Club pilots who race indoors and in small gardens want a micro FPV racing quadcopter that they can fly straight from the box. They steer by the live picture in their goggles, hit gates and floors in every session, and land on grass, grit and concrete. They already own batteries, and they want propellers, motors and circuit boards that can be replaced with common spares. We expect to sell 2,000 a year.

The craft flies in dry weather from 0 to 40 °C, in heats of about two minutes. It must work with ordinary 2.4 GHz hand transmitters and 5.8 GHz analogue goggles, and its antennas must stand clear of the frame. The camera must look ahead while the craft leans into fast flight.

| Target or limit | Value |
|---|---|
| Distance between diagonal motors | 90 mm |
| Carrying box, propellers on, antennas up | 140 × 120 × 110 mm |
| Mass ready to fly | 120 g at most |
| Thrust on a fresh battery | 0.65 N per propeller, and at least twice the flying weight |
| Flight at full throttle | 2 minutes at least |
| Knock at any motor mount, up or down, body held | 100 N without a lasting bend |
| Camera angle | 10 to 20° upward |
| Battery | 7.4 V (8.4 V full), 450 mAh, 54 × 30 × 10 mm, 28 g, XT30 plug |
| Camera | 19 × 19 mm board type, 5.5 g |
| Propellers | 50.8 mm across; 1.5 mm shaft, two M2 screws 5 mm apart |
| Motor foot | four M2 screws on a 9 mm circle |
| Circuit boards | M2 holes, 20 × 20 mm |
| Parts and labour, without battery | 80 euros at most |

**Design reasoning**

## Crashes size the frame

At the 120 g limit the craft weighs 1.18 N. Four propellers at 0.65 N give 2.6 N, or 2.2 times that. I set myself a budget of 92 g, since every gram saved is acceleration.

Flight hardly loads the frame. The 100 N knock is 150 times one propeller's thrust, so it decides the arms. The other hard limit is room: four 50.8 mm discs, a camera and a board stack share a 90 mm diagonal.

## Fitting a camera between the front propellers

| Choice | Taken | Rejected, and why |
|---|---|---|
| Motor positions | Front pair 75 mm apart, rear pair 65, pairs 56.6 apart | A 63.6 mm square: the blades would sweep 3 mm into a camera standing between them |
| Battery | Under the frame | On the top plate: centred between the motors, it would cover the opening for the antennas |
| Motors | Brushless, direct drive | Brushed: the brushes wear, and the heat arises in the rotor |
| Motor control | One four-channel board | One board on each arm: the arms are only 6 mm wide at the neck |
| Plates | Aluminium 7075-T6 | Carbon laminate: about 7 g lighter, but dearer and routed instead of laser-cut |

The chosen diagonal is √(70² + 56.6²) = 90.0 mm. The front blades pass the camera's sides by 2.6 mm and the nose standoffs by 1.6 mm. Front and rear discs clear each other by 6 mm. The top board lies at blade height, so the stack sits 2 mm forward of the middle, and the rear blades pass its corners by 2 mm.

## Arms that take the knock

The bottom plate is one 2 mm sheet, 90 mm wide and 77 long, with the arms in one piece with the body. The weakest place is on a front arm, just inboard of its neck, where it is 6.5 mm wide and 18 mm from the motor's axis. At 100 N the stress is 100 × 18 / (6.5 × 2² / 6) = 415 MPa. 7075-T6 yields near 500 MPa, so the arm bends for good at about 120 N. A 1.5 mm sheet would yield at 68 N.

Small horns reach 2.5 mm ahead of the front motors and behind the rear ones, so that a gate post that gets past the blades meets the plate before the bell. Four windows under the boards save mass and leave two diagonals running from arm to arm.

Three 25 mm standoffs carry a 1.2 mm top plate. That height leaves 2.1 mm over the tallest part of the receiver.

## A motor that the propeller can pull on

The stator is 11 mm across, the bell 14. At 4,000 rpm per volt the motor gives 2.4 mN m per ampere.

| Each rotor | Needed | Available |
|---|---|---|
| Steady torque | 5 mN m at full throttle on a full battery | 2.1 A; copper loss 2.1² × 0.27 Ω = 1.2 W |
| Jump from hover to full | as much as the battery allows | 7 A, 17 mN m; the controller is rated 20 A |
| Speed at 7.4 V | – | (7.4 − 1.7 A × 0.55 Ω) × 4,000 = 26,000 rpm; the slower propeller asks less current |

When all four jump together they draw an estimated 28 A, against the plug's 30 A peak. A pack of 0.05 Ω instead of 0.06 would reach it, so the controller must limit the jump.

Two 1.5 × 4 × 2 mm ball bearings sit in the base, 8.3 mm apart from middle to middle. Thrust pulls the rotor upward, so a clip and shim under the lower bearing hold it, with 0.1 mm of end float. A flange on the shaft rests on the upper bearing and sets the bell's height. Torque goes from the magnets through ring and cap into the two propeller screws; the shaft centres the propeller and holds the rotor down against the thrust.

## What 2,000 craft a year allow

That volume means 8,000 each of motor base, bell cap, flux ring and shaft, and 88,000 stator sheets, enough for a progressive die and for moulds. The plates need no die if they are laser-cut, which the cost limit favours.

| Piece | Material | Process, and what it asks |
|---|---|---|
| Bottom and top plates | aluminium 7075-T6 | Laser-cut, anodised; flat, with rounded corners |
| Standoffs | aluminium 6061-T6 | Turned from knurled bar, tapped |
| Motor base, bell cap | aluminium 6061-T6 | Turned, then milled and tapped |
| Flux ring | mild steel S235 | Turned from tube; 0.65 mm wall behind the magnets |
| Shaft | stainless steel 420 | Headed from wire, hardened, ground |
| Stator sheets | electrical steel M270-35A | Stamped, 11 per motor, bonded |
| Propellers | PA6 | Moulded in two hands; trailing edge 0.65 mm so that it fills |
| Camera pad, battery guard | TPU | Moulded, with draft |
| Battery and receiver pads | foam | Die-cut |
| Three stack boards, LED bar | FR4 | Etched and populated |

The 0.35 mm stator sheet is a cost choice. With six pole pairs at 26,000 rpm the field alternates at 2.6 kHz, where thinner sheet would run cooler but nearly double the count.

Bearings, magnets, clips, winding wire, screws, nylon spacers, camera, receiver, antennas, ties and plugs are bought.

## Landing on the battery

The battery hangs under the plate on 3 mm of foam, so it would meet the ground first. A 2 mm soft guard lies beneath it, and one strap holds both. The guard's floor is closed: two windows would save 2 g but leave the cells open to a sharp stone, and a pierced cell can catch fire. The strap runs in a 1 mm groove, 0.1 mm clear of the ground. The stack screws are countersunk, so nothing hard points at the cells there.

The camera lies on a firm wedge that tilts it 15° and is keyed into the plate. Two cable ties pull it down.

## Wires past spinning blades

Three leads leave each motor through its base and run along the arm to the speed controller. The battery leads are tied to the tail standoff, so a pull on the plug doesn't reach the solder. All three antenna leads are tied to a tab on the transmitter, then rise through the tail opening of the top plate. The tips stand 96 mm above the ground.

## Building and mending it

1. Assemble the motors and screw them to the plate.
2. Fix the stack screws with tapped spacers. Add the speed controller and solder its leads while the pads lie open.
3. Add the flight controller, solder camera, receiver and LED leads, then fit the transmitter and receiver.
4. Fit camera, standoffs, LED bar and top plate.
5. Fit the propellers, then the foam pad, battery, guard and strap.

A propeller comes off with two screws. A motor needs four screws and three solder joints, but these lie on the lowest board, so the boards above it must come off first. The lowest board itself is the worst repair, as all twelve motor leads and both battery leads have to be unsoldered too.

## Against the brief

| Target | Verdict |
|---|---|
| Motor diagonal 90 mm | Met: 90.0 |
| Box 140 × 120 × 110 mm | Met: 126 × 107 × 96 |
| 120 g | To be weighed; I estimate motors and propellers 30, frame 27, boards and leads 12, camera 5.5, guard and pads 7, battery 28; 109.5 g in all. My own 92 g budget is missed by 17.5 g; carbon plates would win back only about 7 g, so I raise it to 110 g, still within the limit |
| 0.65 N per propeller, twice the weight | To be tested; 2.6 / 1.07 N = 2.4 times |
| 2 minutes at full throttle | To be tested; 80% of 0.45 Ah at 9 A gives 2.4 minutes |
| 100 N at a motor mount | Met: a front arm yields at about 120 N |
| Camera 10 to 20° | Met: 15° |
| Antennas clear of the frame | Met: they start 19 mm or more above the top plate |
| 2.4 GHz transmitters, 5.8 GHz analogue goggles | Not shown: the receiver's protocol and the video channels have yet to be matched to them |
| 0 to 40 °C | To be tested: motor and board heat at 40 °C, battery sag at 0 °C |
| Battery, camera, propeller, motor and board fittings | Met: 54.4 mm of room for the pack, 19 mm camera, hub screws 5 mm apart, foot circle 9 mm, board holes 20 mm apart. My boards plug together with pin headers, so a common spare board fits the screws but needs wires |
| 80 euros | Not costed, so parts and assembly time must be priced before release; served by laser-cut aluminium plates, thicker stator sheet and one four-channel controller |

Weak spots, of which I accept only the first two:
- The aluminium plates cost about 7 g against carbon.
- As the battery falls to 7.4 V, thrust drops to an estimated 55 g per propeller, about twice the weight.
- Nothing shows yet that the guard, 2 mm thick and 1 mm over the strap's groove, keeps a sharp stone out of the cells, and a pierced cell can catch fire. Before release the guard must be tested by drops onto sharp stones.
- A bent nose standoff has only 1.6 mm before it meets a blade. How far a crash bends it must be worked out, and the standoff moved forward if need be.
- The motors are open to grit; their windows need a mesh that still lets the windings cool.

design.py (build123d, millimetres) builds the pieces and their assembly, and ends with product, the parts list, where each made piece names the folder of its shop programs. Its other words: bodies: what moves as one, the first standing still; joins: how the copies of a body hold; joints: a tree, each at 0 in the pose drawn; flexible: thin and springy; cables: drawn only; order: each copy with the way it comes from, and how far; show: about six seconds of the product at work; in_place: wound, tied or threaded where it sits; yearly: how many are made in a year; spec: the ratings, loads, sizes and flows of such a product; drives: what moves each axis; balances: it walks, flies, swims or balances. Part 1 of 2:

FILE: design.py
"""90 mm brushless FPV quadcopter. The nose points to -y, the craft's left is +x."""

import math

from build123d import *


UP = (Align.CENTER, Align.CENTER, Align.MIN)
DOWN = (Align.CENTER, Align.CENTER, Align.MAX)

# Layout
FRONT_X, REAR_X, MOTOR_Y = 37.5, 32.5, 28.3  # 90 across each diagonal
# name: x, y, sense from above (1 anticlockwise), angle of the propeller screws
ROTORS = {
    "front left": (FRONT_X, -MOTOR_Y, -1, -20),
    "front right": (-FRONT_X, -MOTOR_Y, 1, 75),
    "rear right": (-REAR_X, MOTOR_Y, -1, 86),
    "rear left": (REAR_X, MOTOR_Y, 1, 100),
}
NOSE_X, NOSE_Y, TAIL_Y = 9, -36, 25.7
POSTS = [(NOSE_X, NOSE_Y), (-NOSE_X, NOSE_Y), (0, TAIL_Y)]
M2_CLEAR, M3_CLEAR = 2.2, 3.2
BUTTON_M2, BUTTON_M3 = (2, 3.5, 1.1, 1.3), (3, 5.7, 1.65, 2)  # thread, head, height, key; the M3 is ISO 7380

# Battery, guard and strap; the strap goes round the middle of pack and guard
BATTERY_W, BATTERY_L, BATTERY_H, BATTERY_Y = 30, 54, 10, -4.8
WRAP_T, WRAP_W = 0.2, 28
GUARD_FLOOR, GUARD_WALL, GUARD_H, GUARD_END_W, GUARD_WIDE, GUARD_DRAFT = 2, 2.4, 6.5, 27, 36, 1.5
GUARD_ROOM = BATTERY_L + 0.4
GUARD_FLARE, GUARD_WAIST = 16, 7.5  # from an end to the widest place; half the length of the waist
STRAP_W, STRAP_T, STRAP_GROOVE, STRAP_PLAY, STRAP_LAP = 10, 0.9, 1, 0.4, (2.2, 10, 1)
# Squeezed by a quarter, the pad still holds the pack clear of the nose screws and the LED bar
BATTERY_PAD_W, BATTERY_PAD_T, BATTERY_PAD_END = 22, 3, 18.5

# Frame
BOTTOM_T = 2
TOP_T = 1.2
POST_D, POST_L, POST_THREAD, POST_EDGE = 5, 25, 7, 0.2
KNURL_TEETH, KNURL_ROWS, KNURL_PITCH, KNURL_DEPTH = 14, 29, 1.6, 0.08
BOTTOM_Z = GUARD_FLOOR + BATTERY_H + BATTERY_PAD_T
DECK = BOTTOM_Z + BOTTOM_T
TOP_Z = DECK + POST_L
EAR_R, NOSE_EDGE = 2.9, -34
# Outlines are corners (x, y, radius) of the left half, from the nose to the tail
EAR = [(NOSE_X - EAR_R, NOSE_Y - EAR_R, EAR_R - 0.1), (NOSE_X + EAR_R, NOSE_Y - EAR_R, EAR_R - 0.1)]
BOTTOM_OUTLINE = [
    (NOSE_X - EAR_R, NOSE_EDGE, 0.8), *EAR, (NOSE_X + EAR_R, -16.5, 2),
    (26.5, -21.5, 14), (32, -34, 10), (40.5, -38.8, 1.3), (40.4, -35, 1.8), (45, -32.5, 6.5), (45, -20.5, 7.3), (31, -19.5, 20),  # front arm and bumper
    (18.3, -8.5, 10), (18.3, 13, 12),
    (27.5, 21.2, 14), (40, 21.2, 7), (40, 32.5, 6.5), (35.4, 35, 1.8), (35.5, 38.8, 1.3), (27, 34, 10), (20, 21.5, 10),  # rear arm
    (8, 19, 5), (4, TAIL_Y + 4.5, 4), ]
STRAP_SLOT, STRAP_SLOT_X = (2, STRAP_W + 1, 0.5), 15.4
TIE_W, TIE_T, TIE_HEAD = 1.8, 0.8, (2.6, 3.2, 0.7)  # cable ties
TIE_X, TIE_SLOT, TIE_SLOT_Y = 5, (3, 2, 0.5), -22.6
KEY_SLOT, KEY_SLOT_Y = (5, 5, 0.5), -28  # for the key of the camera pad
CLIP_RELIEF = 4
# Four windows about the middle of the stack leave two diagonals from arm to arm
SIDE_WINDOW = [(3.4, 0, 1.2), (12.4, -6.8, 1.2), (12.4, 6.8, 1.2)]
END_WINDOW = [(0, 3.4, 1.2), (6.2, 10.5, 2), (6.2, 17.4, 2), (-6.2, 17.4, 2), (-6.2, 10.5, 2)]
TOP_OUTLINE = [(NOSE_X - EAR_R, -25.5, 2), *EAR, (NOSE_X + EAR_R, -18, 6), (15.8, -9, 4), (15.8, 6.3, 7), (0, 36.6, 5)]
TOP_WINDOWS = [(-20.8, 12.3, 5.4, 2), (-2.3, 15.5, 9.5, 2.5)]  # y, width, length, radius
TOP_SLOT, TOP_SLOT_AT = (1.6, 13.6), (13.3, -1.6)
VENT = [(-6.4, 0, 2.3), (0, -7.6, 2.3), (6.4, 0, 2.3)]
VENTS_AT = [(-5.8, 11.2), (5.8, 11.2), (0, 20.8)]  # the last one passes the antennas

# Motor 1104, heights over its foot
MOTOR_D, FOOT_D, BASE_H, BASE_RING_Z = 14, 12.6, 3.3, 2.3
MOTOR_PCD, LEG_W, BASE_WINDOW_TO, BASE_WINDOW_R = 9, 4, 6.3, 0.8  # foot of the 11xx motors: four M2 on a 9 mm circle
STATOR_D, STATOR_BORE, STATOR_Z, SHOULDER_D = 11, 5, 5, 5.8
TUBE_D, TUBE_BORE, TUBE_TOP = STATOR_BORE - 0.03, 3.4, 10.3
STATOR_FLAT = 0.15  # in the sheets' bore and on the tube: it lines the teeth up
SHEET_T, SHEETS = 0.35, 11
TEETH, TOOTH_W, YOKE_R, SHOE_R, SLOT_GAP = 9, 1.1, 3.15, 4.9, 0.9
COIL_END, COIL_TURNS, COIL_WIRE, MEAN_TURN = 0.9, 20, 0.2, 12.5
WINDING_OHMS = 2 / 3 * 0.0172 * (TEETH / 3 * COIL_TURNS * MEAN_TURN / 1000) / (math.pi * COIL_WIRE**2 / 4)  # 0.27 between two leads of the delta
MOTOR_KV, VOLTS, FULL_VOLTS, HOVER_RPM = 4000, 7.4, 8.4, 18000
BRIDGE_OHMS, PACK_OHMS = 0.04, 0.06  # each with its leads
THROTTLE_AMPS = 2.1  # what the propeller asks at full throttle
SURGE_AMPS = (FULL_VOLTS - HOVER_RPM / MOTOR_KV) / (WINDING_OHMS + BRIDGE_OHMS + len(ROTORS) * PACK_OHMS)  # 7, when all four jump from hover to full throttle
TORQUE_PER_AMP = 30 / math.pi / MOTOR_KV
BEARING_BORE, BEARING_D, BEARING_H, BEARING_RACE = 1.5, 4, 2, 2.2  # 681XZZ
BEARING_SEAT, BALL_CIRCLE, BALL_D = BEARING_D - 0.01, 2.6, 0.7
RING_Z, RING_TOP = 3.6, 10.4
RING_BORE, RING_SEAT = 12.7, 13  # the wall behind the magnets carries their flux unsaturated; the wider seat takes the cap
RING_STEP = (RING_SEAT - RING_BORE) / 2
POLES, MAGNET_H, MAGNET_ARC, AIR_GAP = 12, 5, 24, 0.2
SPIGOT_D, SPIGOT_H, CAP_BORE, CAP_CEILING = RING_SEAT + 0.04, 1, 11.6, 11.7
CROWN_D, CROWN_H, CROWN_TOOTH = RING_BORE - 0.1, 0.8, 0.55  # teeth under the spigot space the magnets
CAP_EDGE, SEAT_Z, SEAT_D = 11.9, 14, 8.6
SPOKES, SPOKE_W, CAP_WINDOW_R, CAP_WINDOW_Z = 6, 1.8, 2.1, 11.5
SHAFT_D, SHAFT_TOP, SHAFT_END = BEARING_BORE - 0.01, 17.5, -1.5
CAP_HOLE, COLLAR_D = 2, 2.02  # the collar suits the smallest reamer
COLLAR_TOP, COLLAR_LEAD, CAP_LEAD = SEAT_Z - 0.2, 0.3, 0.1
FLANGE_D, FLANGE_CONE = 2.7, 0.3  # the cap is pressed home on the flange, which stands on the bearing's inner ring
SHIM_D, SHIM_T = 2.8, 0.2
CLIP_D, CLIP_T, CLIP_MOUTH, GROOVE_D, GROOVE_W = 3.2, 0.3, 1, 1.2, 0.4  # DIN 6799 1.2
END_FLOAT = 0.1  # set by the choice of shim, so that the clip never loads the bearings
CLIP_Z = -SHIM_T - END_FLOAT - CLIP_T
SLEEVE_W, SLEEVE_T, SLEEVE_WALL, SLEEVE_END = 3.2, 1.4, 0.25, 8.5  # over each motor's three leads

BLADES, HUB_D, HUB_H, HUB_EDGE, HUB_DRAFT, HUB_BORE, HUB_HOLE = 4, 9, 4.5, 0.4, 1, 1.55, M2_CLEAR
HUB_POCKET = (2.2, 3.3)  # diameter, depth: two core the hub from below
PROP_SCREWS = 5  # T-mount: a 1.5 shaft between two M2 screws
BLADE_CAMBER = 0.07
BLADE_NOSE, BLADE_EDGE = 0.3, 0.65
AEROFOIL = [(0, 0), (0.04, 0.55), (0.12, 0.85), (0.3, 1), (0.55, 0.9), (0.8, 0.6), (1, 0)]  # share of the chord, share of the swell between the edges
# along the blade; y and z of the leading edge; y and z of the trailing edge; thickness along the shaft
BLADE = [
    (2.8, 2.4, 3.5, -2.9, 1.1, 1.8),
    (4.5, 2.1, 3.8, -2.8, 1.1, 1.4),
    (6.5, 2.3, 4.2, -3.1, 1.0, 1.1),
    (10, 2.8, 4.5, -3.6, 0.8, 0.9),
    (14, 2.9, 4.5, -3.8, 0.6, 0.8),
    (18, 2.7, 4.2, -3.6, 0.7, 0.8),
    (21, 2.3, 3.8, -3.3, 0.8, 0.8),
    (23.3, 1.5, 3.3, -3.2, 0.9, 0.8),
    (24.5, 0.3, 2.7, -3.1, 1.0, 0.75),
    (25.2, -1.4, 1.9, -3.1, 1.0, 0.7),
]

# Board stack, 20 x 20 mm M2 pattern; places on the boards are from its middle
STACK, STACK_SINK, STACK_SCREW = 20, 4, 22
STACK_Y = -2  # forward of the middle, so that the rear blades pass the boards by 2
STACK_HOLES = [(sx * STACK / 2, sy * STACK / 2) for sx in (1, -1) for sy in (1, -1)]
STACK_POSTS = [(x, y + STACK_Y) for x, y in STACK_HOLES]
ESC_T, FC_T, VTX_T, LED_T = 1.6, 1.2, 1, 0.8
SPACER_AF, SPACERS = 4, (3, 6, 5)
ESC_Z = DECK + SPACERS[0]
FC_Z = ESC_Z + ESC_T + SPACERS[1]
VTX_Z = FC_Z + FC_T + SPACERS[2]
ESC_OUTLINE = [(14, -14, 3.5), (14, 14, 3.5), (9.5, 14, 0.8), (9.5, 19.6, 1), (-7.5, 19.6, 1), (-7.5, 14, 0.8), (-14, 14, 3.5), (-14, -14, 3.5)]
FC_OUTLINE = [(13.2, -13.2, 3), (13.2, 13.2, 3), (4, 13.2, 1), (4, 19, 1), (-7.5, 19, 1), (-7.5, 13.2, 1), (-13.2, 13.2, 3), (-13.2, -13.2, 3)]
VTX_SIDE = [(6, -11.6, 1), (7.5, -12.9, 1), (12.9, -12.9, 2.9), (12.9, -7.5, 1), (11.6, -6, 1)]  # one of four ears
TAB_W, TAB_Y = 4, 15.2  # the three antenna leads are tied to a tab at its tail
VTX_TAB = [(TAB_W / 2, 11.6, 0.6), (TAB_W / 2, TAB_Y + 1.6, 0.6), (3.3, TAB_Y + 1.6, 0.6), (3.3, TAB_Y + 3.2, 0.6)]
PIN_PITCH, PIN_HOLE, PIN_SIDE, HEADER_W, HEADER_BAR = 1.27, 0.65, 0.4, 2.1, 1
PIN_L, ESC_SOCKET_H, VTX_SOCKET_H = 3, 4.3, 3.4
ESC_LINK, ESC_LINK_PINS = (-2.5, 17.2, 0), 6  # x, y, angle
VTX_LINK, VTX_LINK_PINS = (-10, 0, 90), 4
PHASE_PITCH, PHASE_PAD_R = 4.2, 12.9  # three motor pads at each edge of the speed controller
BATTERY_PADS, LEAD_HOLE = [(7.3, 17.5), (3.5, 17.5)], 2  # plus, minus: the bared ends are folded double into plated holes
CAMERA_PADS = [(x, -12) for x in (2, 3.6, 5.2)]  # 5 V, ground, video
RECEIVER_PADS = [(x, -12) for x in (-2, -3.6, -5.2)]  # 5 V, ground, signal
LED_PADS = [(x, 14.6) for x in (-2.6, -4.2, -5.8)]  # 5 V, ground, data
USB_W, USB_L, USB_H, USB_MOUTH = 7.5, 5, 2.5, 13.9  # micro-USB B socket
UFL_AT = (-1.2, 8.3)  # U.FL socket
LED_BAR, LED_BAR_Y = (17, 9, 1.5), -1
LED_BAR_PADS = [(7.3, y) for y in (1.5, 0, -1.5)]  # 5 V, ground, data
RECEIVER, RECEIVER_AT = (18, 11, 0.8), (-2.8, 2.6)
RECEIVER_PAD, RECEIVER_PAD_AT = (10, 5.5, 3, 0.5), (-3.5, 0)  # clear of the amplifier, with air under the rest of the receiver
RECEIVER_SOCKETS, RECEIVER_CHIPS = [(5, 4), (7.6, 4)], [(1.3, 2.5), (-6, 0.5)]
RECEIVER_BUTTON, RECEIVER_LAMP = (3.3, -1.8), (-2.6, 3.5)
POWER_WIRE, PHASE_WIRE, SIGNAL_WIRE = 2.2, 0.8, 0.7  # 18, 28 and 30 AWG
VIDEO_COAX, RADIO_COAX = 1.37, 1
POWER_TIE_Z = DECK + 6  # a tie holds both power leads to the back of the tail standoff

# Camera, about the axis of its side inserts
CAMERA_AT, CAMERA_TILT = (0, -28, DECK + 15.3), 15
CAMERA_W, CAMERA_BOARD_Y, CAMERA_BOARD_Z, CAMERA_BOARD_T = 19, 3.5, -1.5, 1
HOLDER_W, HOLDER_FRONT, INSERT_D = 13, -3, 3.2
LENS_D, LENS_FRONT, LENS_HEAD, LENS_THREAD, GLASS_D = 10.5, -10.5, 4, 8, 7.6  # M8 lens
# The camera's pad is a firm wedge: the holder lies on its seat and the board stands in its slot. Seat, slot
PAD_W, PAD_FRONT, PAD_BACK, PAD_HEEL, PAD_DRAFT = 11, -31.5, -24, 3.5, 1
PAD_TOE, PAD_TOE_Y, PAD_KEY_H = (8, 2), -33.6, 1.5  # width and height of the toe

# Plugs and antenna
XT30_W, XT30_H, XT30_PINS, XT30_AT, XT30_ANGLE = 10.2, 5.2, 5, (30.5, 24.5, 8.6), 163
XT30_BATTERY_L, XT30_CRAFT_L, XT30_NOSE = 7, 18, 5.5
BALANCE_PLUG, BALANCE_AT = (7.75, 9.8, 4.1), (-20.5, 12, 8)  # JST XHP-3
DIPOLE_FOOT, DIPOLE_WAY = (-7.6, 21, 62.2), (2.9, 4, 21.2)
DIPOLE = [(0, 0), (1.3, 0), (1.4, 1.8), (2.4, 3), (2.4, 13.5), (1.5, 15.3), (1.5, 21.7), (0, 21.7)]  # radius, height


def corner_arcs(corners):
    """Start, middle and end of the arc at each corner (x, y, radius)."""
    spots = [Vector(x, y) for x, y, _ in corners]
    for before, at, after, (_, _, radius) in zip(spots[-1:] + spots, spots, spots[1:] + spots[:1], corners):
        back, ahead = (before - at).normalized(), (after - at).normalized()
        half = math.radians(back.get_angle(ahead)) / 2
        run = radius / math.tan(half)
        yield at + back * run, at + (back + ahead).normalized() * (radius / math.sin(half) - radius), at + ahead * run


def outline(corners):
    """A face through corners (x, y, radius)."""
    arcs = list(corner_arcs(corners))
    with BuildLine() as rim:
        for (start, middle, end), following in zip(arcs, arcs[1:] + arcs[:1]):
            if start != end:
                ThreePointArc(start, middle, end)
            Line(end, following[0])
    face = Face(rim.wire())
    return face if face.normal_at().Z > 0 else -face


def both_sides(half):
    return half + [(-x, y, r) for x, y, r in reversed(half) if x]


def turned(x, y, angle):
    c, s = math.cos(math.radians(angle)), math.sin(math.radians(angle))
    return x * c - y * s, x * s + y * c


def lathe(profile):
    """The half section through (radius, z) points, to revolve about z."""
    with BuildSketch(Plane.XZ) as section:
        Polygon(*profile, align=None)
    return section.sketch


def pins(link, count):
    x, y, angle = link
    return [(x + dx, y + dy) for dx, dy in (turned((k - (count - 1) / 2) * PIN_PITCH, 0, angle) for k in range(count))]


# ---------------------------------------------------------------- frame

MOTOR_SCREWS = [(x + dx, y + dy) for x, y, _, _ in ROTORS.values() for dx, dy in (turned(MOTOR_PCD / 2, 0, 90 * k) for k in range(4))]


DECK_WINDOWS = [[(u, v + STACK_Y, r) for x, y, r in window for u, v in [turned(x, y, angle)]] for window in (SIDE_WINDOW, END_WINDOW) for angle in (0, 180)]


def make_bottom_plate():
    shape, windows = outline(both_sides(BOTTOM_OUTLINE)), [outline(window) for window in DECK_WINDOWS]
    with BuildPart() as plate:
        with BuildSketch():
            add(shape)
            add(windows, mode=Mode.SUBTRACT)
            with Locations((STRAP_SLOT_X, BATTERY_Y), (-STRAP_SLOT_X, BATTERY_Y)):
                RectangleRounded(*STRAP_SLOT, mode=Mode.SUBTRACT)
            with Locations((TIE_X, TIE_SLOT_Y), (-TIE_X, TIE_SLOT_Y)):
                RectangleRounded(*TIE_SLOT, mode=Mode.SUBTRACT)
            with Locations((0, KEY_SLOT_Y)):
                RectangleRounded(*KEY_SLOT, mode=Mode.SUBTRACT)
        extrude(amount=BOTTOM_T)
        with Locations(*[rotor[:2] for rotor in ROTORS.values()]):
            Hole(CLIP_RELIEF / 2)
        with Locations(*MOTOR_SCREWS):
            Hole(M2_CLEAR / 2)
        with Locations(*[Location((x, y, 0), (180, 0, 0)) for x, y in STACK_POSTS]):
            CounterSinkHole(M2_CLEAR / 2, STACK_SINK / 2, counter_sink_angle=90)  # flush over the battery
        with Locations(*POSTS):
            Hole(M3_CLEAR / 2)
    return plate.part


def make_top_plate():
    shape, vent = outline(both_sides(TOP_OUTLINE)), outline(VENT)
    with BuildPart() as plate:
        with BuildSketch():
            add(shape)
            for y, width, length, radius in TOP_WINDOWS:
                with Locations((0, y)):
                    RectangleRounded(width, length, radius, mode=Mode.SUBTRACT)
            with Locations(TOP_SLOT_AT, (-TOP_SLOT_AT[0], TOP_SLOT_AT[1])):
                SlotOverall(TOP_SLOT[1], TOP_SLOT[0], rotation=90, mode=Mode.SUBTRACT)
            with Locations(*VENTS_AT):
                add(vent, mode=Mode.SUBTRACT)
        extrude(amount=TOP_T)
        with Locations(*POSTS):
            Hole(M3_CLEAR / 2)
    return plate.part


def make_standoff():
    """M3 at each end, and a diamond knurl all along."""
    across, along = 0.42 * math.pi * POST_D / KNURL_TEETH, 0.42 * KNURL_PITCH
    with BuildPart() as diamond:
        with BuildSketch(Plane.YZ.offset(POST_D / 2)):
            Polygon((across, 0), (0, along), (-across, 0), (0, -along), align=None)
        extrude(amount=-KNURL_DEPTH, taper=60)
    with BuildPart() as post:
        Cylinder(POST_D / 2, POST_L, align=UP)
        chamfer(post.edges().filter_by(GeomType.CIRCLE), POST_EDGE)
        Hole(2.5 / 2)
        with Locations((0, 0, 0), (0, 0, POST_L - POST_THREAD)):
            Cylinder(3 / 2, POST_THREAD, align=UP, mode=Mode.SUBTRACT)
        first = (POST_L - (KNURL_ROWS - 1) * KNURL_PITCH / 2) / 2
        with Locations(*[Location((0, 0, first + row * KNURL_PITCH / 2), (0, 0, row * 180 / KNURL_TEETH)) for row in range(KNURL_ROWS)]):
            with PolarLocations(0, KNURL_TEETH):
                add(diamond.part, mode=Mode.SUBTRACT)
    return post.part


# ---------------------------------------------------------------- motor

BASE_WINDOW = [(LEG_W / 2, LEG_W / 2, BASE_WINDOW_R), (BASE_WINDOW_TO, LEG_W / 2, BASE_WINDOW_R), (LEG_W / 2, BASE_WINDOW_TO, BASE_WINDOW_R)]
BASE_NOTCH = [(LEG_W / 2, LEG_W / 2, BASE_WINDOW_R), (MOTOR_D / 2 + 1, LEG_W / 2, 0), (MOTOR_D / 2 + 1, MOTOR_D / 2 + 1, 0), (LEG_W / 2, MOTOR_D / 2 + 1, 0)]
MAGNET_TOP = RING_TOP - SPIGOT_H
SPOKE_APEX = SPOKE_W / 2 / math.sin(math.pi / SPOKES)
CAP_WINDOW = [(SPOKE_APEX, 0, CAP_WINDOW_R), *[(SPOKE_APEX + x, y, 0) for x, y in (turned(MOTOR_D / 2, 0, side * 180 / SPOKES) for side in (-1, 1))]]


def make_motor_base():
    section = lathe([
        (BEARING_SEAT / 2, 0), (FOOT_D / 2, 0), (MOTOR_D / 2, BASE_RING_Z), (MOTOR_D / 2, BASE_H), (SHOULDER_D / 2, BASE_H),
        (SHOULDER_D / 2, STATOR_Z), (TUBE_D / 2, STATOR_Z), (TUBE_D / 2, TUBE_TOP - 0.15), (TUBE_D / 2 - 0.15, TUBE_TOP),
        (BEARING_SEAT / 2, TUBE_TOP), (BEARING_SEAT / 2, TUBE_TOP - BEARING_H), (TUBE_BORE / 2, TUBE_TOP - BEARING_H),
        (TUBE_BORE / 2, BEARING_H), (BEARING_SEAT / 2, BEARING_H)])
    window, notch = outline(BASE_WINDOW), outline(BASE_NOTCH)
    with BuildPart() as base:
        revolve(section, Axis.Z)
        for shape, depth in ((notch, BASE_RING_Z), (window, BASE_H)):  # air and the leads pass between the four legs
            with BuildSketch():
                with PolarLocations(0, 4):
                    add(shape)
            extrude(amount=depth, mode=Mode.SUBTRACT)
        with Locations((TUBE_D / 2 - STATOR_FLAT, 0, STATOR_Z)):
            Box(STATOR_FLAT, TUBE_D, TUBE_TOP, align=(Align.MIN, Align.CENTER, Align.MIN), mode=Mode.SUBTRACT)
        with PolarLocations(MOTOR_PCD / 2, 4):
            Hole(2 / 2)
    return base.part


def stator_slot():
    """Corners of the slot between the tooth on +x and the next one."""
    pitch = 360 / TEETH
    root = math.sqrt(YOKE_R**2 - (TOOTH_W / 2) ** 2)
    lip = SHOE_R * math.tan(math.radians(pitch / 2)) - SLOT_GAP / 2 / math.cos(math.radians(pitch / 2))
    beyond = turned(0.9, 0, pitch / 2)
    side = [(root, TOOTH_W / 2, 0.2), (SHOE_R, TOOTH_W / 2, 0.2), (SHOE_R, lip, 0), (SHOE_R + beyond[0], lip + beyond[1], 0)]
    return side + [(*turned(x, -y, pitch), r) for x, y, r in reversed(side)]


def make_lamination():
    slot = outline(stator_slot())
    with BuildPart() as sheet:
        with BuildSketch():
            Circle(STATOR_D / 2)
            Circle(STATOR_BORE / 2, mode=Mode.SUBTRACT)
            with Locations((STATOR_BORE / 2, 0)):
                Rectangle(2 * STATOR_FLAT, STATOR_BORE / 2)
            with PolarLocations(0, TEETH):
                add(slot, mode=Mode.SUBTRACT)
        extrude(amount=SHEET_T)
    return sheet.part


def make_winding():
    """Nine coils, and the crossover wires under them; z = 0 is the stack's underside."""
    stack = SHEETS * SHEET_T
    with BuildPart() as coil:
        for x, build in ((YOKE_R + 0.15, 0.55), (SHOE_R - 0.05, COIL_END)):
            with BuildSketch(Plane.YZ.offset(x)):
                with Locations((0, stack / 2)):
                    RectangleRounded(TOOTH_W + 2 * build, stack + 2 * build, build)
        loft()
        with Locations((SHOE_R, 0, 0)):
            Box(STATOR_D, TOOTH_W, stack, align=UP, mode=Mode.SUBTRACT)
    with BuildPart() as winding:
        with PolarLocations(0, TEETH):
            add(coil.part)
        with BuildSketch(Plane.XY.offset(-COIL_END)):
            Circle(YOKE_R + 0.9)
            Circle(YOKE_R + 0.45, mode=Mode.SUBTRACT)
        extrude(amount=0.5)
    return winding.part


def make_bell_cap():
    section = lathe([
        (CAP_HOLE / 2, CAP_CEILING + CAP_LEAD), (CAP_HOLE / 2 + CAP_LEAD, CAP_CEILING), (CAP_BORE / 2, CAP_CEILING), (CAP_BORE / 2, MAGNET_TOP - CROWN_H),
        (CROWN_D / 2, MAGNET_TOP - CROWN_H), (CROWN_D / 2, MAGNET_TOP), (SPIGOT_D / 2, MAGNET_TOP + 0.2), (SPIGOT_D / 2, RING_TOP),
        (MOTOR_D / 2, RING_TOP), (MOTOR_D / 2, CAP_EDGE), (SEAT_D / 2, SEAT_Z), (CAP_HOLE / 2, SEAT_Z)])
    window = outline(CAP_WINDOW)
    with BuildPart() as cap:
        revolve(section, Axis.Z)
        with BuildSketch(Plane.XY.offset(CAP_WINDOW_Z)):
            with PolarLocations(0, SPOKES, 180 / SPOKES):
                add(window)
        extrude(amount=SEAT_Z, mode=Mode.SUBTRACT)
        with BuildSketch(Plane.XY.offset(MAGNET_TOP)):  # a pocket for the end of each magnet
            Circle(MOTOR_D / 2)
            with PolarLocations(CROWN_D / 2, POLES, 180 / POLES):
                Rectangle(CROWN_D - CAP_BORE + 0.2, CROWN_TOOTH, mode=Mode.SUBTRACT)
        extrude(amount=-CROWN_H, mode=Mode.SUBTRACT)
        with Locations((0, 0, SEAT_Z)):
            with PolarLocations(PROP_SCREWS / 2, 2):
                Hole(2 / 2)
    return cap.part


def make_flux_ring():
    seat = lathe([(0, MAGNET_TOP), (RING_BORE / 2, MAGNET_TOP), (RING_SEAT / 2, MAGNET_TOP + RING_STEP), (RING_SEAT / 2, RING_TOP), (0, RING_TOP)])
    with BuildPart() as ring:
        with BuildSketch(Plane.XY.offset(RING_Z)):
            Circle(MOTOR_D / 2)
            Circle(RING_BORE / 2, mode=Mode.SUBTRACT)
        extrude(amount=RING_TOP - RING_Z)
        chamfer(ring.edges().filter_by(GeomType.CIRCLE).group_by(SortBy.RADIUS)[-1], 0.15)
        revolve(seat, Axis.Z, mode=Mode.SUBTRACT)
    return ring.part


def make_magnet():
    with BuildPart() as magnet:
        with BuildSketch(Plane.XZ):
            with Locations((STATOR_D / 2 + AIR_GAP, MAGNET_TOP)):
                Rectangle((RING_BORE - STATOR_D) / 2 - AIR_GAP - 0.02, MAGNET_H, align=(Align.MIN, Align.MAX))
        revolve(axis=Axis.Z, revolution_arc=MAGNET_ARC)
    return magnet.part


# Flange and collar of the shaft, as (radius, z)
SHAFT_HEAD = [(SHAFT_D / 2, TUBE_TOP), (BEARING_RACE / 2, TUBE_TOP), (FLANGE_D / 2, TUBE_TOP + FLANGE_CONE), (FLANGE_D / 2, CAP_CEILING),
              (COLLAR_D / 2, CAP_CEILING), (COLLAR_D / 2, COLLAR_TOP - COLLAR_LEAD), (SHAFT_D / 2, COLLAR_TOP)]


def make_motor_shaft():
    r, edge = SHAFT_D / 2, 0.15
    section = lathe([
        (0, SHAFT_END), (r - edge, SHAFT_END), (r, SHAFT_END + edge),
        (r, CLIP_Z), (GROOVE_D / 2, CLIP_Z), (GROOVE_D / 2, CLIP_Z + GROOVE_W), (r, CLIP_Z + GROOVE_W),
        *SHAFT_HEAD, (r, SHAFT_TOP - edge), (r - edge, SHAFT_TOP), (0, SHAFT_TOP)])
    with BuildPart() as shaft:
        revolve(section, Axis.Z)
    return shaft.part


def make_bearing_outer():
    # The shields are drawn with it, and the balls as one ring
    r, race, shield, sunk = BEARING_D / 2, BEARING_D / 2 - 0.35, BEARING_RACE / 2 + 0.04, 0.15
    section = lathe([(race, 0), (r - 0.1, 0), (r, 0.1), (r, BEARING_H - 0.1), (r - 0.1, BEARING_H), (race, BEARING_H),
                     (race, BEARING_H - sunk), (shield, BEARING_H - sunk), (shield, sunk), (race, sunk)])
    with BuildPart() as ring:
        revolve(section, Axis.Z)
        with Locations((0, 0, BEARING_H / 2)):
            Torus(BALL_CIRCLE / 2, BALL_D / 2)
    return ring.part


def make_bearing_inner():
    with BuildPart() as ring:
        Cylinder(BEARING_RACE / 2, BEARING_H, align=UP)
        Hole(BEARING_BORE / 2)
        chamfer(ring.edges().filter_by(GeomType.CIRCLE).group_by(SortBy.RADIUS)[0], 0.08)
        with Locations((0, 0, BEARING_H / 2)):
            Torus(BALL_CIRCLE / 2, BALL_D / 2 + 0.02, mode=Mode.SUBTRACT)
    return ring.part


def make_sleeve(outside, bore, height):
    with BuildPart() as sleeve:
        Cylinder(outside / 2, height, align=UP)
        Hole(bore / 2)
    return sleeve.part


def make_shim():
    return make_sleeve(SHIM_D, BEARING_BORE + 0.05, SHIM_T)


def make_shaft_clip():
    jaw = CLIP_MOUTH / 2
    with BuildPart() as clip:
        with BuildSketch():
            Circle(CLIP_D / 2)
            Circle(GROOVE_D / 2, mode=Mode.SUBTRACT)
            Polygon((0, -jaw), (GROOVE_D / 2, -jaw), (CLIP_D, -2 * jaw), (CLIP_D, 2 * jaw), (GROOVE_D / 2, jaw), (0, jaw), align=None, mode=Mode.SUBTRACT)
        extrude(amount=CLIP_T)
    return clip.part


SLEEVE_R = (BASE_WINDOW_TO + LEG_W / 2) / math.sqrt(2) - SLEEVE_T / 2  # it lies against the outer side of the base's window
SLEEVE_BEND = BASE_RING_Z - SLEEVE_T / 2


def make_lead_sleeve():
    """Down through a window of the base, and out along the arm toward +x."""
    with BuildPart() as sleeve:
        with BuildLine(Plane.XZ) as way:
            FilletPolyline((SLEEVE_R, RING_Z), (SLEEVE_R, SLEEVE_T / 2), (SLEEVE_END, SLEEVE_T / 2), radius=SLEEVE_BEND)
        with BuildSketch(Plane.XY.offset(RING_Z)):
            with Locations((SLEEVE_R, 0)):
                SlotOverall(SLEEVE_W, SLEEVE_T, rotation=90)
                SlotOverall(SLEEVE_W - 2 * SLEEVE_WALL, SLEEVE_T - 2 * SLEEVE_WALL, rotation=90, mode=Mode.SUBTRACT)
        sweep(path=way.wire())
    return sleeve.part


# ---------------------------------------------------------------- propeller

def blade_point(row, u, lift=0):
    """On the camber line, from the leading edge (u = 0) to the trailing edge (1), or lifted off it."""
    x, y0, z0, y1, z1, _ = row
    rise = BLADE_CAMBER * math.hypot(y1 - y0, z1 - z0)
    return Vector(x, y0 + (y1 - y0) * u, z0 + (z1 - z0) * u + 4 * rise * u * (1 - u) + lift)


def blade_section(row):
    thickness = [(u, swell * row[-1] + (1 - swell) * (BLADE_NOSE + u * (BLADE_EDGE - BLADE_NOSE))) for u, swell in AEROFOIL]
    back, face = ([blade_point(row, u, side * thick / 2) for u, thick in thickness] for side in (1, -1))
    with BuildLine() as section:
        for skin in (back, face):
            add(Edge.make_spline(skin, parameters=[u for u, _ in AEROFOIL]))
        Line(back[-1], face[-1])
        Line(face[0], back[0])
    return Face(section.wire())


def make_propeller_ccw():
    sections = [blade_section(row) for row in BLADE]
    with BuildPart() as blade:
        loft(sections)
    with BuildPart() as propeller:
        Cone(HUB_D / 2, HUB_D / 2 - HUB_H * math.tan(math.radians(HUB_DRAFT)), HUB_H, align=UP)
        fillet(propeller.edges().sort_by(Axis.Z)[-1], HUB_EDGE)
        with PolarLocations(0, BLADES):
            add(blade.part)
        Hole(HUB_BORE / 2)
        with PolarLocations(PROP_SCREWS / 2, 2):
            Hole(HUB_HOLE / 2)
        with PolarLocations(PROP_SCREWS / 2, 2, 90):
            Cone(HUB_POCKET[0] / 2, HUB_POCKET[0] / 2 - HUB_POCKET[1] * math.tan(math.radians(HUB_DRAFT)), HUB_POCKET[1], align=UP, mode=Mode.SUBTRACT)
    return propeller.part


def make_propeller_cw():
    return mirror(make_propeller_ccw(), Plane.XZ)


# ---------------------------------------------------------------- boards

VTX_EARS = [[(*turned(x, y, 90 * k), r) for x, y, r in VTX_SIDE] for k in range(4)]
VTX_OUTLINE = VTX_EARS[0] + VTX_EARS[1] + both_sides(VTX_TAB) + VTX_EARS[2] + VTX_EARS[3]


def make_stack_board(corners, thickness, pin_holes, lead_holes=()):
    shape = outline(corners)
    with BuildPart() as board:
        extrude(shape, thickness)
        with Locations(*STACK_HOLES):
            Hole(M2_CLEAR / 2)
        with Locations(*pin_holes):
            Hole(PIN_HOLE / 2)
        if lead_holes:
            with Locations(*lead_holes):
                Hole(LEAD_HOLE / 2)
    return board.part


def make_speed_controller():
    return make_stack_board(ESC_OUTLINE, ESC_T, pins(ESC_LINK, ESC_LINK_PINS), BATTERY_PADS)


def make_flight_controller():
    return make_stack_board(FC_OUTLINE, FC_T, pins(ESC_LINK, ESC_LINK_PINS) + pins(VTX_LINK, VTX_LINK_PINS))


def make_video_transmitter():
    return make_stack_board(VTX_OUTLINE, VTX_T, pins(VTX_LINK, VTX_LINK_PINS))


def make_led_bar():
    with BuildPart() as board:
        with BuildSketch():
            with Locations((0, LED_BAR_Y)):
                RectangleRounded(*LED_BAR)
        extrude(amount=LED_T)
        Hole(M3_CLEAR / 2)
    return board.part


def make_pin_socket(count, height):
    """Stands on the lower board."""
    with BuildPart() as socket:
        Box(count * PIN_PITCH + 0.4, HEADER_W, height, align=UP)
        with GridLocations(PIN_PITCH, 0, count, 1):
            Box(PIN_SIDE, PIN_SIDE, 2, align=DOWN)
        with Locations((0, 0, height)):
            with GridLocations(PIN_PITCH, 0, count, 1):
                Box(PIN_SIDE + 0.05, PIN_SIDE + 0.05, PIN_L, align=DOWN, mode=Mode.SUBTRACT)
    return socket.part


def make_pin_header(count):
    """Hangs under the upper board."""
    with BuildPart() as header:
        Box(count * PIN_PITCH, HEADER_W, HEADER_BAR, align=DOWN)
        with Locations((0, 0, 1.7)):
            with GridLocations(PIN_PITCH, 0, count, 1):
                Box(PIN_SIDE, PIN_SIDE, 1.7 + HEADER_BAR + PIN_L, align=DOWN)
    return header.part


def make_usb_socket():
    """The mouth faces +x."""
    with BuildPart() as socket:
        for inset, depth, mode in ((0, USB_L, Mode.ADD), (0.3, 3.6, Mode.SUBTRACT)):
            w, low, high = USB_W / 2 - inset, inset, USB_H - inset
            with BuildSketch(Plane.YZ):
                Polygon((1 - w, low), (w - 1, low), (w, low + 0.9), (w, high), (-w, high), (-w, low + 0.9), align=None)
            extrude(amount=-depth, mode=mode)
        with Locations((-2.3, 0, 1.6)):
            Box(2.8, 5, 0.6)  # tongue
        with Locations((-1.6, 0, USB_H)):
            with GridLocations(0, 4.8, 1, 2):
                Box(1.1, 0.7, 0.6, mode=Mode.SUBTRACT)  # for the plug's latches
        for z, width, flare in ((USB_H - 0.1, USB_W - 1.2, -35), (0.1, USB_W - 2.4, 35)):
            with Locations(Location((0.1, 0, z), (0, flare, 0))):
                Box(0.7, width, 0.25)  # flared lips
    return socket.part


def make_antenna_plug():
    """U.FL plug on its socket; the coax leaves toward +y."""
    with BuildPart() as plug:
        Box(2.6, 2.6, 0.35, align=UP)
        Cylinder(1, 2.3, align=UP)
        with Locations((0, 1.5, 1.6)):
            Box(1.4, 3, 1.3)
    return plug.part


def make_receiver_board():
    with BuildPart() as board:
        with BuildSketch():
            RectangleRounded(*RECEIVER[:2], 0.6)
        extrude(amount=RECEIVER[2])
    return board.part


def make_block(length, width, height, radius):
    with BuildPart() as block:
        with BuildSketch():
            RectangleRounded(length, width, radius)
        extrude(amount=height)
    return block.part


def battery_pad_outline():
    """With notches for the camera ties and the heads of the stack screws."""
    edge, front, tie_end = BATTERY_PAD_W / 2, BATTERY_Y - BATTERY_L / 2, TIE_SLOT_Y + TIE_SLOT[1]
    inner, outer = (TIE_X + side * TIE_SLOT[0] / 2 for side in (-1, 1))
    half = [(inner, front, 1), (inner, tie_end, 1), (outer, tie_end, 1), (outer, front, 1), (edge, front, 1)]
    for y in (STACK_Y - STACK / 2, STACK_Y + STACK / 2):
        root, first, last = (STACK - STACK_SINK - 1) / 2, y - (STACK_SINK + 1) / 2, y + (STACK_SINK + 1) / 2
        half += [(edge, first, 1), (root, first, 2), (root, last, 2), (edge, last, 1)]
    return both_sides(half + [(edge, BATTERY_PAD_END, 2)])


def make_battery_pad():
    shape = outline(battery_pad_outline())
    with BuildPart() as pad:
        extrude(shape, BATTERY_PAD_T)
    return pad.part


def make_receiver_pad():
    return make_block(*RECEIVER_PAD)


def make_dipole():
    section = lathe(DIPOLE)
    with BuildPart() as sleeve:
        revolve(section, Axis.Z)
        fillet(sleeve.edges().filter_by(GeomType.CIRCLE).sort_by(Axis.Z)[1:-1], 1.5)
    return sleeve.part


# ---------------------------------------------------------------- camera, looking along -y

CAMERA_PLACE = Location(CAMERA_AT, (-CAMERA_TILT, 0, 0))
CAMERA_BACK = CAMERA_BOARD_Y + CAMERA_BOARD_T
CAMERA_PLUG, CAMERA_PLUG_AT = (3, 4.5, 5.6), (7.8, CAMERA_BACK, 4.8)


def on_camera(x, y, z):
    return tuple((CAMERA_PLACE * Location((x, y, z))).position)


def make_camera_board():
    with BuildPart() as board:
        with BuildSketch(Plane.XZ.offset(-CAMERA_BACK)):
            with Locations((0, CAMERA_BOARD_Z)):
                RectangleRounded(CAMERA_W, CAMERA_W, 0.8)
        extrude(amount=CAMERA_BOARD_T)
        with Locations((0, CAMERA_BACK, -3.5)):
            Box(7, 1, 7, align=(Align.CENTER, Align.MIN, Align.CENTER))  # video processor
        with Locations(*[(side * 8.2, CAMERA_BOARD_Y, z) for side in (-1, 1) for z in (6, 3.9, -4.6, -7) if side > 0 or z < 0]):
            Box(1.8, 1.2, 1.3, align=(Align.CENTER, Align.MAX, Align.CENTER))  # capacitors
    return board.part


def make_camera_holder():
    with BuildPart() as holder:
        with BuildSketch(Plane.XZ.offset(-CAMERA_BOARD_Y)):
            RectangleRounded(HOLDER_W, HOLDER_W, 1)
        extrude(amount=CAMERA_BOARD_Y - HOLDER_FRONT)
        with BuildSketch(Plane.XZ.offset(-CAMERA_BOARD_Y)):  # ear for the screw that holds the board
            with Locations((-7.2, 5)):
                SlotOverall(4.6, 3)
            with Locations((-8, 5)):
                Circle(1.4 / 2, mode=Mode.SUBTRACT)
        extrude(amount=2)
        Cylinder(2.6, CAMERA_W - 0.4, rotation=(0, 90, 0))
        with Locations((CAMERA_W / 2 - 1.25, 0, 0), (1.25 - CAMERA_W / 2, 0, 0)):
            Cylinder(INSERT_D / 2, 2.5, rotation=(0, 90, 0), mode=Mode.SUBTRACT)
        with BuildSketch(Plane.XZ.offset(-CAMERA_BOARD_Y)):
            Circle(LENS_THREAD / 2)
        extrude(amount=CAMERA_BOARD_Y - HOLDER_FRONT, mode=Mode.SUBTRACT)
    return holder.part


def make_camera_insert():
    return make_sleeve(INSERT_D, 2, 2.5)


def make_camera_lens():
    """Along +z, from the plane of the inserts."""
    front, r = -LENS_FRONT, LENS_D / 2
    section = lathe([(0, -1), (LENS_THREAD / 2, -1), (LENS_THREAD / 2, front - LENS_HEAD), (r - 0.4, front - LENS_HEAD), (r, front - LENS_HEAD + 0.4),
                     (r, front - 0.5), (r - 0.5, front), (GLASS_D / 2 + 0.3, front), (GLASS_D / 2, front - 0.4), (GLASS_D / 2, front - 1.5), (0, front - 1.5)])
    with BuildPart() as barrel:
        revolve(section, Axis.Z)
        with Locations((0, 0, front - LENS_HEAD)):
            with PolarLocations(r, 24):
                Box(0.4, 0.5, 1.4, align=UP, mode=Mode.SUBTRACT)  # grip for focusing
    return barrel.part


def make_camera_glass():
    with BuildPart() as glass:
        with BuildSketch(Plane.XZ):
            with BuildLine():
                Polyline((0, 1.5), (0, 0), (GLASS_D / 2, 0), (GLASS_D / 2, 0.8), (1.9, 1.1), (1.8, 1.25), (1.4, 1.25), (1.3, 1.15))
                RadiusArc((1.3, 1.15), (0, 1.5), -2.6)
            make_face()
        revolve(axis=Axis.Z)
    return glass.part


def make_camera_plug():
    with BuildPart() as plug:
        Box(*CAMERA_PLUG, align=(Align.CENTER, Align.MIN, Align.CENTER))
        with Locations((0, CAMERA_PLUG[1] - 0.4, 0)):
            Box(CAMERA_PLUG[0] + 0.3, 0.8, CAMERA_PLUG[2] + 0.5)
    return plug.part


def make_band(corners, thickness, width):
    """A closed strap round corners in the sketch plane, from z = 0 to its width."""
    with BuildPart() as band:
        with BuildSketch():
            inside = Polygon(*corners, align=None)
            offset(amount=thickness)
            add(inside, mode=Mode.SUBTRACT)
        extrude(amount=width)
    return band.part


def make_camera_pad():
    """z = 0 is the deck."""
    def spot(y, z):
        _, y, z = on_camera(0, y, z)
        return y, z - DECK

    seat, edge, draft = -HOLDER_W / 2, CAMERA_BOARD_Z - CAMERA_W / 2, math.tan(math.radians(PAD_DRAFT))
    heel, corner = spot(CAMERA_BACK, edge + PAD_HEEL), spot(CAMERA_BOARD_Y, seat)
    lip = (PAD_FRONT, corner[1] + (corner[0] - PAD_FRONT) * math.tan(math.radians(CAMERA_TILT)))
    with BuildPart() as pad:
        with BuildSketch(Plane.YZ):
            Polygon((PAD_FRONT, 0), (PAD_BACK, 0), (PAD_BACK, heel[1]), heel, spot(CAMERA_BACK, edge), spot(CAMERA_BOARD_Y, edge), corner, lip, align=None)
        extrude(amount=PAD_W / 2, both=True)
        with BuildSketch():  # front and back are drafted from the middle
            run = PAD_W / 2 * draft
            Polygon((0, PAD_FRONT), (PAD_W / 2, PAD_FRONT + run), (PAD_W / 2, PAD_BACK - run), (0, PAD_BACK), align=None)
            mirror(about=Plane.YZ)
        extrude(amount=lip[1], mode=Mode.INTERSECT)
        with BuildSketch(Plane.YZ):
            with Locations((PAD_TOE_Y, 0)):
                Rectangle(PAD_FRONT - PAD_TOE_Y + 1, PAD_TOE[1], align=Align.MIN)
        extrude(amount=PAD_TOE[0] / 2, both=True)
        with BuildSketch():
            with Locations((0, KEY_SLOT_Y)):
                Rectangle(KEY_SLOT[0] - 0.4, KEY_SLOT[1] - 0.4)
        extrude(amount=-PAD_KEY_H)
    return pad.part


def make_camera_tie():
    """Round the camera and the nose; its x and y are the craft's y and z."""
    top, slot = CAMERA_BOARD_Z + CAMERA_W / 2, TIE_SLOT_Y - TIE_SLOT[1] / 2
    low, high = on_camera(0, HOLDER_FRONT, -HOLDER_W / 2)[1:], on_camera(0, HOLDER_FRONT, HOLDER_W / 2)[1:]
    loop = make_band([(NOSE_EDGE - 0.3, BOTTOM_Z), (slot, BOTTOM_Z), on_camera(0, CAMERA_BACK, top)[1:], on_camera(0, CAMERA_BOARD_Y, top)[1:], high, low, (NOSE_EDGE - 0.3, DECK)], TIE_T, TIE_W)
    return with_ratchet(loop, Location(on_camera(0, HOLDER_FRONT - 1.4, HOLDER_W / 2 - 0.3)[1:], -CAMERA_TILT))


def with_ratchet(loop, place):
    """A cable tie: its loop and its head."""
    with BuildPart() as tie:
        add(loop)
        with BuildSketch(Plane.XY.offset(-0.6)):
            with Locations(place):
                RectangleRounded(*TIE_HEAD)
                with Locations((-0.35, 0)):
                    Rectangle(TIE_T, TIE_W, mode=Mode.SUBTRACT)  # the pawl's window
        extrude(amount=TIE_W + 1.2)
    return tie.part


def make_antenna_tie():
    """Round the transmitter's tab and the three leads on it; its y is the craft's z, from the board's underside."""
    x, thin, thick = TAB_W / 2, VTX_T + RADIO_COAX, VTX_T + VIDEO_COAX
    loop = make_band([(-x, 0), (x, 0), (x, thin - 0.5), (x - 0.5, thin), (UFL_AT[0], thick), (-x, thick - 0.3)], TIE_T, TIE_W)
    return with_ratchet(loop, Location((0, -TIE_HEAD[0] / 2 - 0.2), 90))


# The two power leads lie side by side against the back of the tail standoff
TIED_LEADS = [(side * POWER_WIRE / 2, math.sqrt((POST_D + POWER_WIRE) ** 2 - POWER_WIRE**2) / 2) for side in (-1, 1)]


def make_power_tie():
    """About the tail standoff's axis."""
    with BuildSketch() as bundle:
        Circle(POST_D / 2)
        with Locations(*TIED_LEADS):
            Circle(POWER_WIRE / 2)
        half = math.degrees(math.atan2(*TIED_LEADS[1]))
        lean = math.degrees(math.acos((POST_D - POWER_WIRE) / (POST_D + POWER_WIRE)))  # from a lead to where the band leaves the standoff
        dx, dy = turned(0, 1, -half - lean)
        x, y = TIED_LEADS[1]
        side = [(dx * POST_D / 2, dy * POST_D / 2), (x + dx * POWER_WIRE / 2, y + dy * POWER_WIRE / 2), (x, y + POWER_WIRE / 2)]
        Polygon(*side, *[(-u, v) for u, v in reversed(side)], align=None)
    with BuildPart() as loop:
        with BuildSketch():
            add(bundle.sketch)
            offset(amount=TIE_T)
            add(bundle.sketch, mode=Mode.SUBTRACT)
        extrude(amount=TIE_W)
    return with_ratchet(loop.part, Location((0, -(POST_D + TIE_HEAD[0]) / 2 - 0.2), 90))


# ---------------------------------------------------------------- battery

CELL_H = BATTERY_H / 2 - WRAP_T
GUARD_L = GUARD_ROOM + 2 * GUARD_WALL
GUARD_CORNER = [(GUARD_END_W / 2, -GUARD_L / 2, 0.8), (GUARD_END_W / 2, GUARD_WALL + 0.6 - GUARD_L / 2, 2), (GUARD_WIDE / 2, GUARD_FLARE - GUARD_L / 2, 2), (BATTERY_W / 2, -GUARD_WAIST, 3)]
GUARD_OUTLINE = both_sides(GUARD_CORNER + [(x, -y, r) for x, y, r in reversed(GUARD_CORNER)])  # it fits either way round


def make_battery_guard():
    floor = outline(GUARD_OUTLINE)
    with BuildPart() as guard:
        extrude(floor, GUARD_FLOOR)
        with BuildSketch(Plane.XY.offset(GUARD_FLOOR)):
            with GridLocations(0, GUARD_L - GUARD_WALL, 1, 2):
                RectangleRounded(GUARD_END_W, GUARD_WALL, 0.8)
        extrude(amount=GUARD_H - GUARD_FLOOR, taper=GUARD_DRAFT)
        Box(GUARD_WIDE, STRAP_W + STRAP_PLAY, STRAP_GROOVE, align=UP, mode=Mode.SUBTRACT)  # the strap lies clear of the ground
    return guard.part


def make_battery_cell():
    length = BATTERY_L - 2 * WRAP_T
    with BuildPart() as cell:
        Box(BATTERY_W - 1, length, CELL_H, align=UP)
        fillet(cell.edges(), 1.2)
        with Locations(*[(side * (BATTERY_W / 2 - 0.4), 0, CELL_H / 2) for side in (-1, 1)]):
            Box(0.8, length - 2.6, 1.8)  # folded seams
    return cell.part


def make_battery_wrap():
    """Round the top, the bottom and both ends; the leads leave at its open sides."""
    with BuildPart() as wrap:
        with BuildSketch(Plane.YZ):
            with Locations((0, BATTERY_H / 2)):
                RectangleRounded(BATTERY_L, BATTERY_H, 1.4)
                RectangleRounded(BATTERY_L - 2 * WRAP_T, BATTERY_H - 2 * WRAP_T, 1.2, mode=Mode.SUBTRACT)
        extrude(amount=WRAP_W / 2, both=True)
    return wrap.part

def make_battery_strap():
    """Its y is the craft's z."""
    x, slot = BATTERY_W / 2, STRAP_SLOT_X - STRAP_SLOT[0] / 2
    side = [(x, STRAP_GROOVE), (x, GUARD_FLOOR + BATTERY_H), (slot, DECK)]
    loop = make_band(side + [(-u, v) for u, v in reversed(side)], STRAP_T, STRAP_W)
    with BuildPart() as strap:
        add(loop)
        with BuildSketch():
            with Locations((x + STRAP_T / 2, STRAP_GROOVE)):
                RectangleRounded(*STRAP_LAP, align=Align.MIN)  # where hook and loop overlap
        extrude(amount=STRAP_W)
    return strap.part


def xt30_section(inset):
    w, h = XT30_W / 2 - inset, XT30_H / 2 - inset
    return Plane.YZ * outline([(-w, -h, 0.5), (w, -h, h - 0.4), (w, h, h - 0.4), (-w, h, 0.5)])  # two round corners key it


def make_battery_plug():
    """XT30 socket half; its nose points to +x."""
    body, nose, rim = xt30_section(0), xt30_section(0.7), xt30_section(-0.3)
    with BuildPart() as plug:
        extrude(body, XT30_BATTERY_L, dir=(-1, 0, 0))
        extrude(nose, XT30_NOSE, dir=(1, 0, 0))
        with Locations(*[(-x, 0, side * XT30_H / 2) for x in (2, 3.5, 5) for side in (-1, 1)]):
            Box(0.7, 6, 0.5, mode=Mode.SUBTRACT)  # finger grooves
        extrude(Pos(-XT30_BATTERY_L) * rim, 0.9, dir=(1, 0, 0))
    return plug.part


def make_power_plug():
    """XT30 pin half with the sleeve over its solder cups."""
    body, nose, tail = xt30_section(0), xt30_section(0.7), xt30_section(0.8)
    with BuildPart() as plug:
        extrude(body, XT30_CRAFT_L / 2, dir=(1, 0, 0))
        loft([Pos(XT30_CRAFT_L / 2) * body, Pos(XT30_CRAFT_L) * tail])
        extrude(nose, XT30_NOSE, dir=(1, 0, 0), mode=Mode.SUBTRACT)
    return plug.part


def make_balance_plug():
    with BuildPart() as plug:
        Box(BALANCE_PLUG[2], BALANCE_PLUG[0], BALANCE_PLUG[1])
        with Locations(*[(0, -BALANCE_PLUG[0] / 2, z) for z in (-2.5, 0, 2.5)]):
            Box(1, 6, 1, mode=Mode.SUBTRACT)
    return plug.part


# ---------------------------------------------------------------- standard fasteners

def make_socket_screw(length):
    """ISO 4762 M2."""
    with BuildPart() as screw:
        Cylinder(3.8 / 2, 2, align=UP)
        chamfer(screw.edges().sort_by(Axis.Z)[-1], 0.2)
        Cylinder(2 / 2, length, align=DOWN)
        with BuildSketch(Plane.XY.offset(2)):
            RegularPolygon(1.5 / 2, 6, major_radius=False)
        extrude(amount=-1.1, mode=Mode.SUBTRACT)
    return screw.part


def make_button_screw(size, length):
    d, head, height, key = size
    with BuildPart() as screw:
        with BuildSketch(Plane.XZ):
            with BuildLine():
                Polyline((0.65 * key, height), (0, height), (0, -length), (d / 2, -length), (d / 2, 0), (head / 2, 0), (head / 2, 0.25))
                RadiusArc((head / 2, 0.25), (0.65 * key, height), -0.56 * head)
            make_face()
        revolve(axis=Axis.Z)
        with BuildSketch(Plane.XY.offset(height)):
            RegularPolygon(key / 2, 6, major_radius=False)
        extrude(amount=-0.65 * height, mode=Mode.SUBTRACT)
    return screw.part


def make_stack_screw():
    head = STACK_SINK / 2 - 0.1
    section = lathe([(0, -0.1), (head, -0.1), (1, 0.9 - head), (1, -STACK_SCREW), (0, -STACK_SCREW)])
    with BuildPart() as screw:
        revolve(section, Axis.Z)
        Box(2, 0.5, 1.4, mode=Mode.SUBTRACT)
        Box(0.5, 2, 1.4, mode=Mode.SUBTRACT)
    return screw.part


def make_hexagon(height, bore):
    with BuildPart() as hexagon:
        with BuildSketch():
            RegularPolygon(SPACER_AF / 2, 6, major_radius=False)
            Circle(bore / 2, mode=Mode.SUBTRACT)
        extrude(amount=height)
    return hexagon.part


# ---------------------------------------------------------------- placement and assembly

STACK_PLACE = Pos(Y=STACK_Y)
XT30_PLACE = Location(XT30_AT, (0, 0, XT30_ANGLE))
DIPOLE_PLACE = Plane(DIPOLE_FOOT, z_dir=DIPOLE_WAY).location
RECEIVER_Z = VTX_Z + VTX_T + RECEIVER_PAD[2]
RECEIVER_PLACE = STACK_PLACE * Pos(*RECEIVER_AT, RECEIVER_Z + RECEIVER[2])


def lead(d, finish, *points):
    """A lead on the frame, smooth through its points."""
    spots = [Vector(p) for p in points]
    steps = [(b - a).normalized() for a, b in zip(spots, spots[1:])]
    ways = [(a + b).normalized() for a, b in zip(steps[:1] + steps, steps + steps[-1:])]
    return {"d": d, "finish": finish, "through": [["frame", [round(v, 2) for v in p], [round(v, 3) for v in w]] for p, w in zip(spots, ways)]}


def lead_exit(rotor):
    """On a motor's foot, with +x through the window that faces the middle of the craft."""
    x, y, _, _ = ROTORS[rotor]
    return Pos(x, y, DECK) * Rot(Z=math.degrees(math.atan2(-math.copysign(1, y), -math.copysign(1, x))))


def on(place, *point):
    return tuple((place * Location(point)).position)


if __name__ == "__main__":
    motors = [lead_exit(name) * Rot(Z=-45) for name in ROTORS]
    bells = [Pos(x, y, DECK) * Rot(Z=angle) for x, y, _, angle in ROTORS.values()]
    seats = [bell * Pos(Z=SEAT_Z) for bell in bells]
    bearing_levels = [Pos(Z=0), Pos(Z=TUBE_TOP - BEARING_H)]
    flip = Rot(X=180)
    battery = Pos(0, BATTERY_Y, GUARD_FLOOR)
    along_lens = CAMERA_PLACE * Rot(X=90)
    esc_link, vtx_link = (Location((x, y, 0), (0, 0, angle)) for x, y, angle in (ESC_LINK, VTX_LINK))

    standoff, short_button = make_standoff(), make_button_screw(BUTTON_M3, 6)
    base, lamination, winding, cap, ring = make_motor_base(), make_lamination(), make_winding(), make_bell_cap(), make_flux_ring()
    magnet, shaft, outer, inner, shim, clip = make_magnet(), make_motor_shaft(), make_bearing_outer(), make_bearing_inner(), make_shim(), make_shaft_clip()
    cw, ccw, prop_screw, motor_screw = make_propeller_cw(), make_propeller_ccw(), make_socket_screw(7), make_button_screw(BUTTON_M2, 5)
    stack_screw, stack_nut = make_stack_screw(), make_hexagon(1.6, 2)
    low_spacer, middle_spacer, high_spacer = (make_hexagon(height, bore) for height, bore in zip(SPACERS, (2, M2_CLEAR, M2_CLEAR)))
    cell, insert, lead_sleeve, camera_tie = make_battery_cell(), make_camera_insert(), make_lead_sleeve(), make_camera_tie()
    chip, coax_socket = make_block(4, 4, 0.9, 0.1), make_sleeve(2, 0.5, 1.3)

    assembly = Compound(children=[
        Pos(Z=BOTTOM_Z) * make_bottom_plate(),  # Bottom plate-1
        Pos(Z=TOP_Z) * make_top_plate(),  # Top plate-1
        *[Pos(x, y, DECK) * standoff for x, y in POSTS],  # Standoff
        *[Pos(x, y, TOP_Z + TOP_T) * short_button for x, y in POSTS],  # Frame screw
        *[Pos(x, y, BOTTOM_Z) * flip * short_button for x, y in POSTS[:2]],  # Frame screw
        Pos(*POSTS[2], BOTTOM_Z - LED_T) * flip * make_button_screw(BUTTON_M3, 8),  # Tail screw-1
        *[motor * base for motor in motors],  # Motor base
        *[motor * Pos(Z=STATOR_Z + k * SHEET_T) * lamination for motor in motors for k in range(SHEETS)],  # Stator lamination
        *[motor * Pos(Z=STATOR_Z) * winding for motor in motors],  # Stator winding
        *[motor * level * outer for motor in motors for level in bearing_levels],  # Bearing outer ring
        *[bell * level * inner for bell in bells for level in bearing_levels],  # Bearing inner ring
        *[bell * cap for bell in bells],  # Bell cap
        *[bell * ring for bell in bells],  # Rotor flux ring
        *[bell * Rot(Z=k * 360 / POLES - MAGNET_ARC / 2) * magnet for bell in bells for k in range(POLES)],  # Rotor magnet
        *[bell * shaft for bell in bells],  # Motor shaft
        *[bell * Pos(Z=-SHIM_T) * shim for bell in bells],  # Shaft shim
        *[bell * Pos(Z=CLIP_Z) * clip for bell in bells],  # Shaft clip
        *[lead_exit(name) * lead_sleeve for name in ROTORS],  # Lead sleeve
        *[Pos(x, y, BOTTOM_Z) * flip * motor_screw for x, y in MOTOR_SCREWS],  # Motor screw
        seats[0] * cw,  # Front propeller CW-1
        seats[1] * ccw,  # Front propeller CCW-1
        seats[2] * cw,  # Rear propeller CW-1
        seats[3] * ccw,  # Rear propeller CCW-1
        *[seat * Pos(side * PROP_SCREWS / 2, 0, HUB_H) * prop_screw for seat in seats for side in (-1, 1)],  # Propeller screw
        *[Pos(x, y, BOTTOM_Z) * flip * stack_screw for x, y in STACK_POSTS],  # Stack screw
        *[Pos(x, y, DECK) * low_spacer for x, y in STACK_POSTS],  # Low spacer
        *[Pos(x, y, ESC_Z + ESC_T) * middle_spacer for x, y in STACK_POSTS],  # Middle spacer
        *[Pos(x, y, FC_Z + FC_T) * high_spacer for x, y in STACK_POSTS],  # High spacer
        *[Pos(x, y, VTX_Z + VTX_T) * stack_nut for x, y in STACK_POSTS],  # Stack nut
        STACK_PLACE * Pos(Z=ESC_Z) * make_speed_controller(),  # Speed controller-1
        STACK_PLACE * Pos(Z=FC_Z) * make_flight_controller(),  # Flight controller-1
        STACK_PLACE * Pos(Z=VTX_Z) * make_video_transmitter(),  # Video transmitter-1
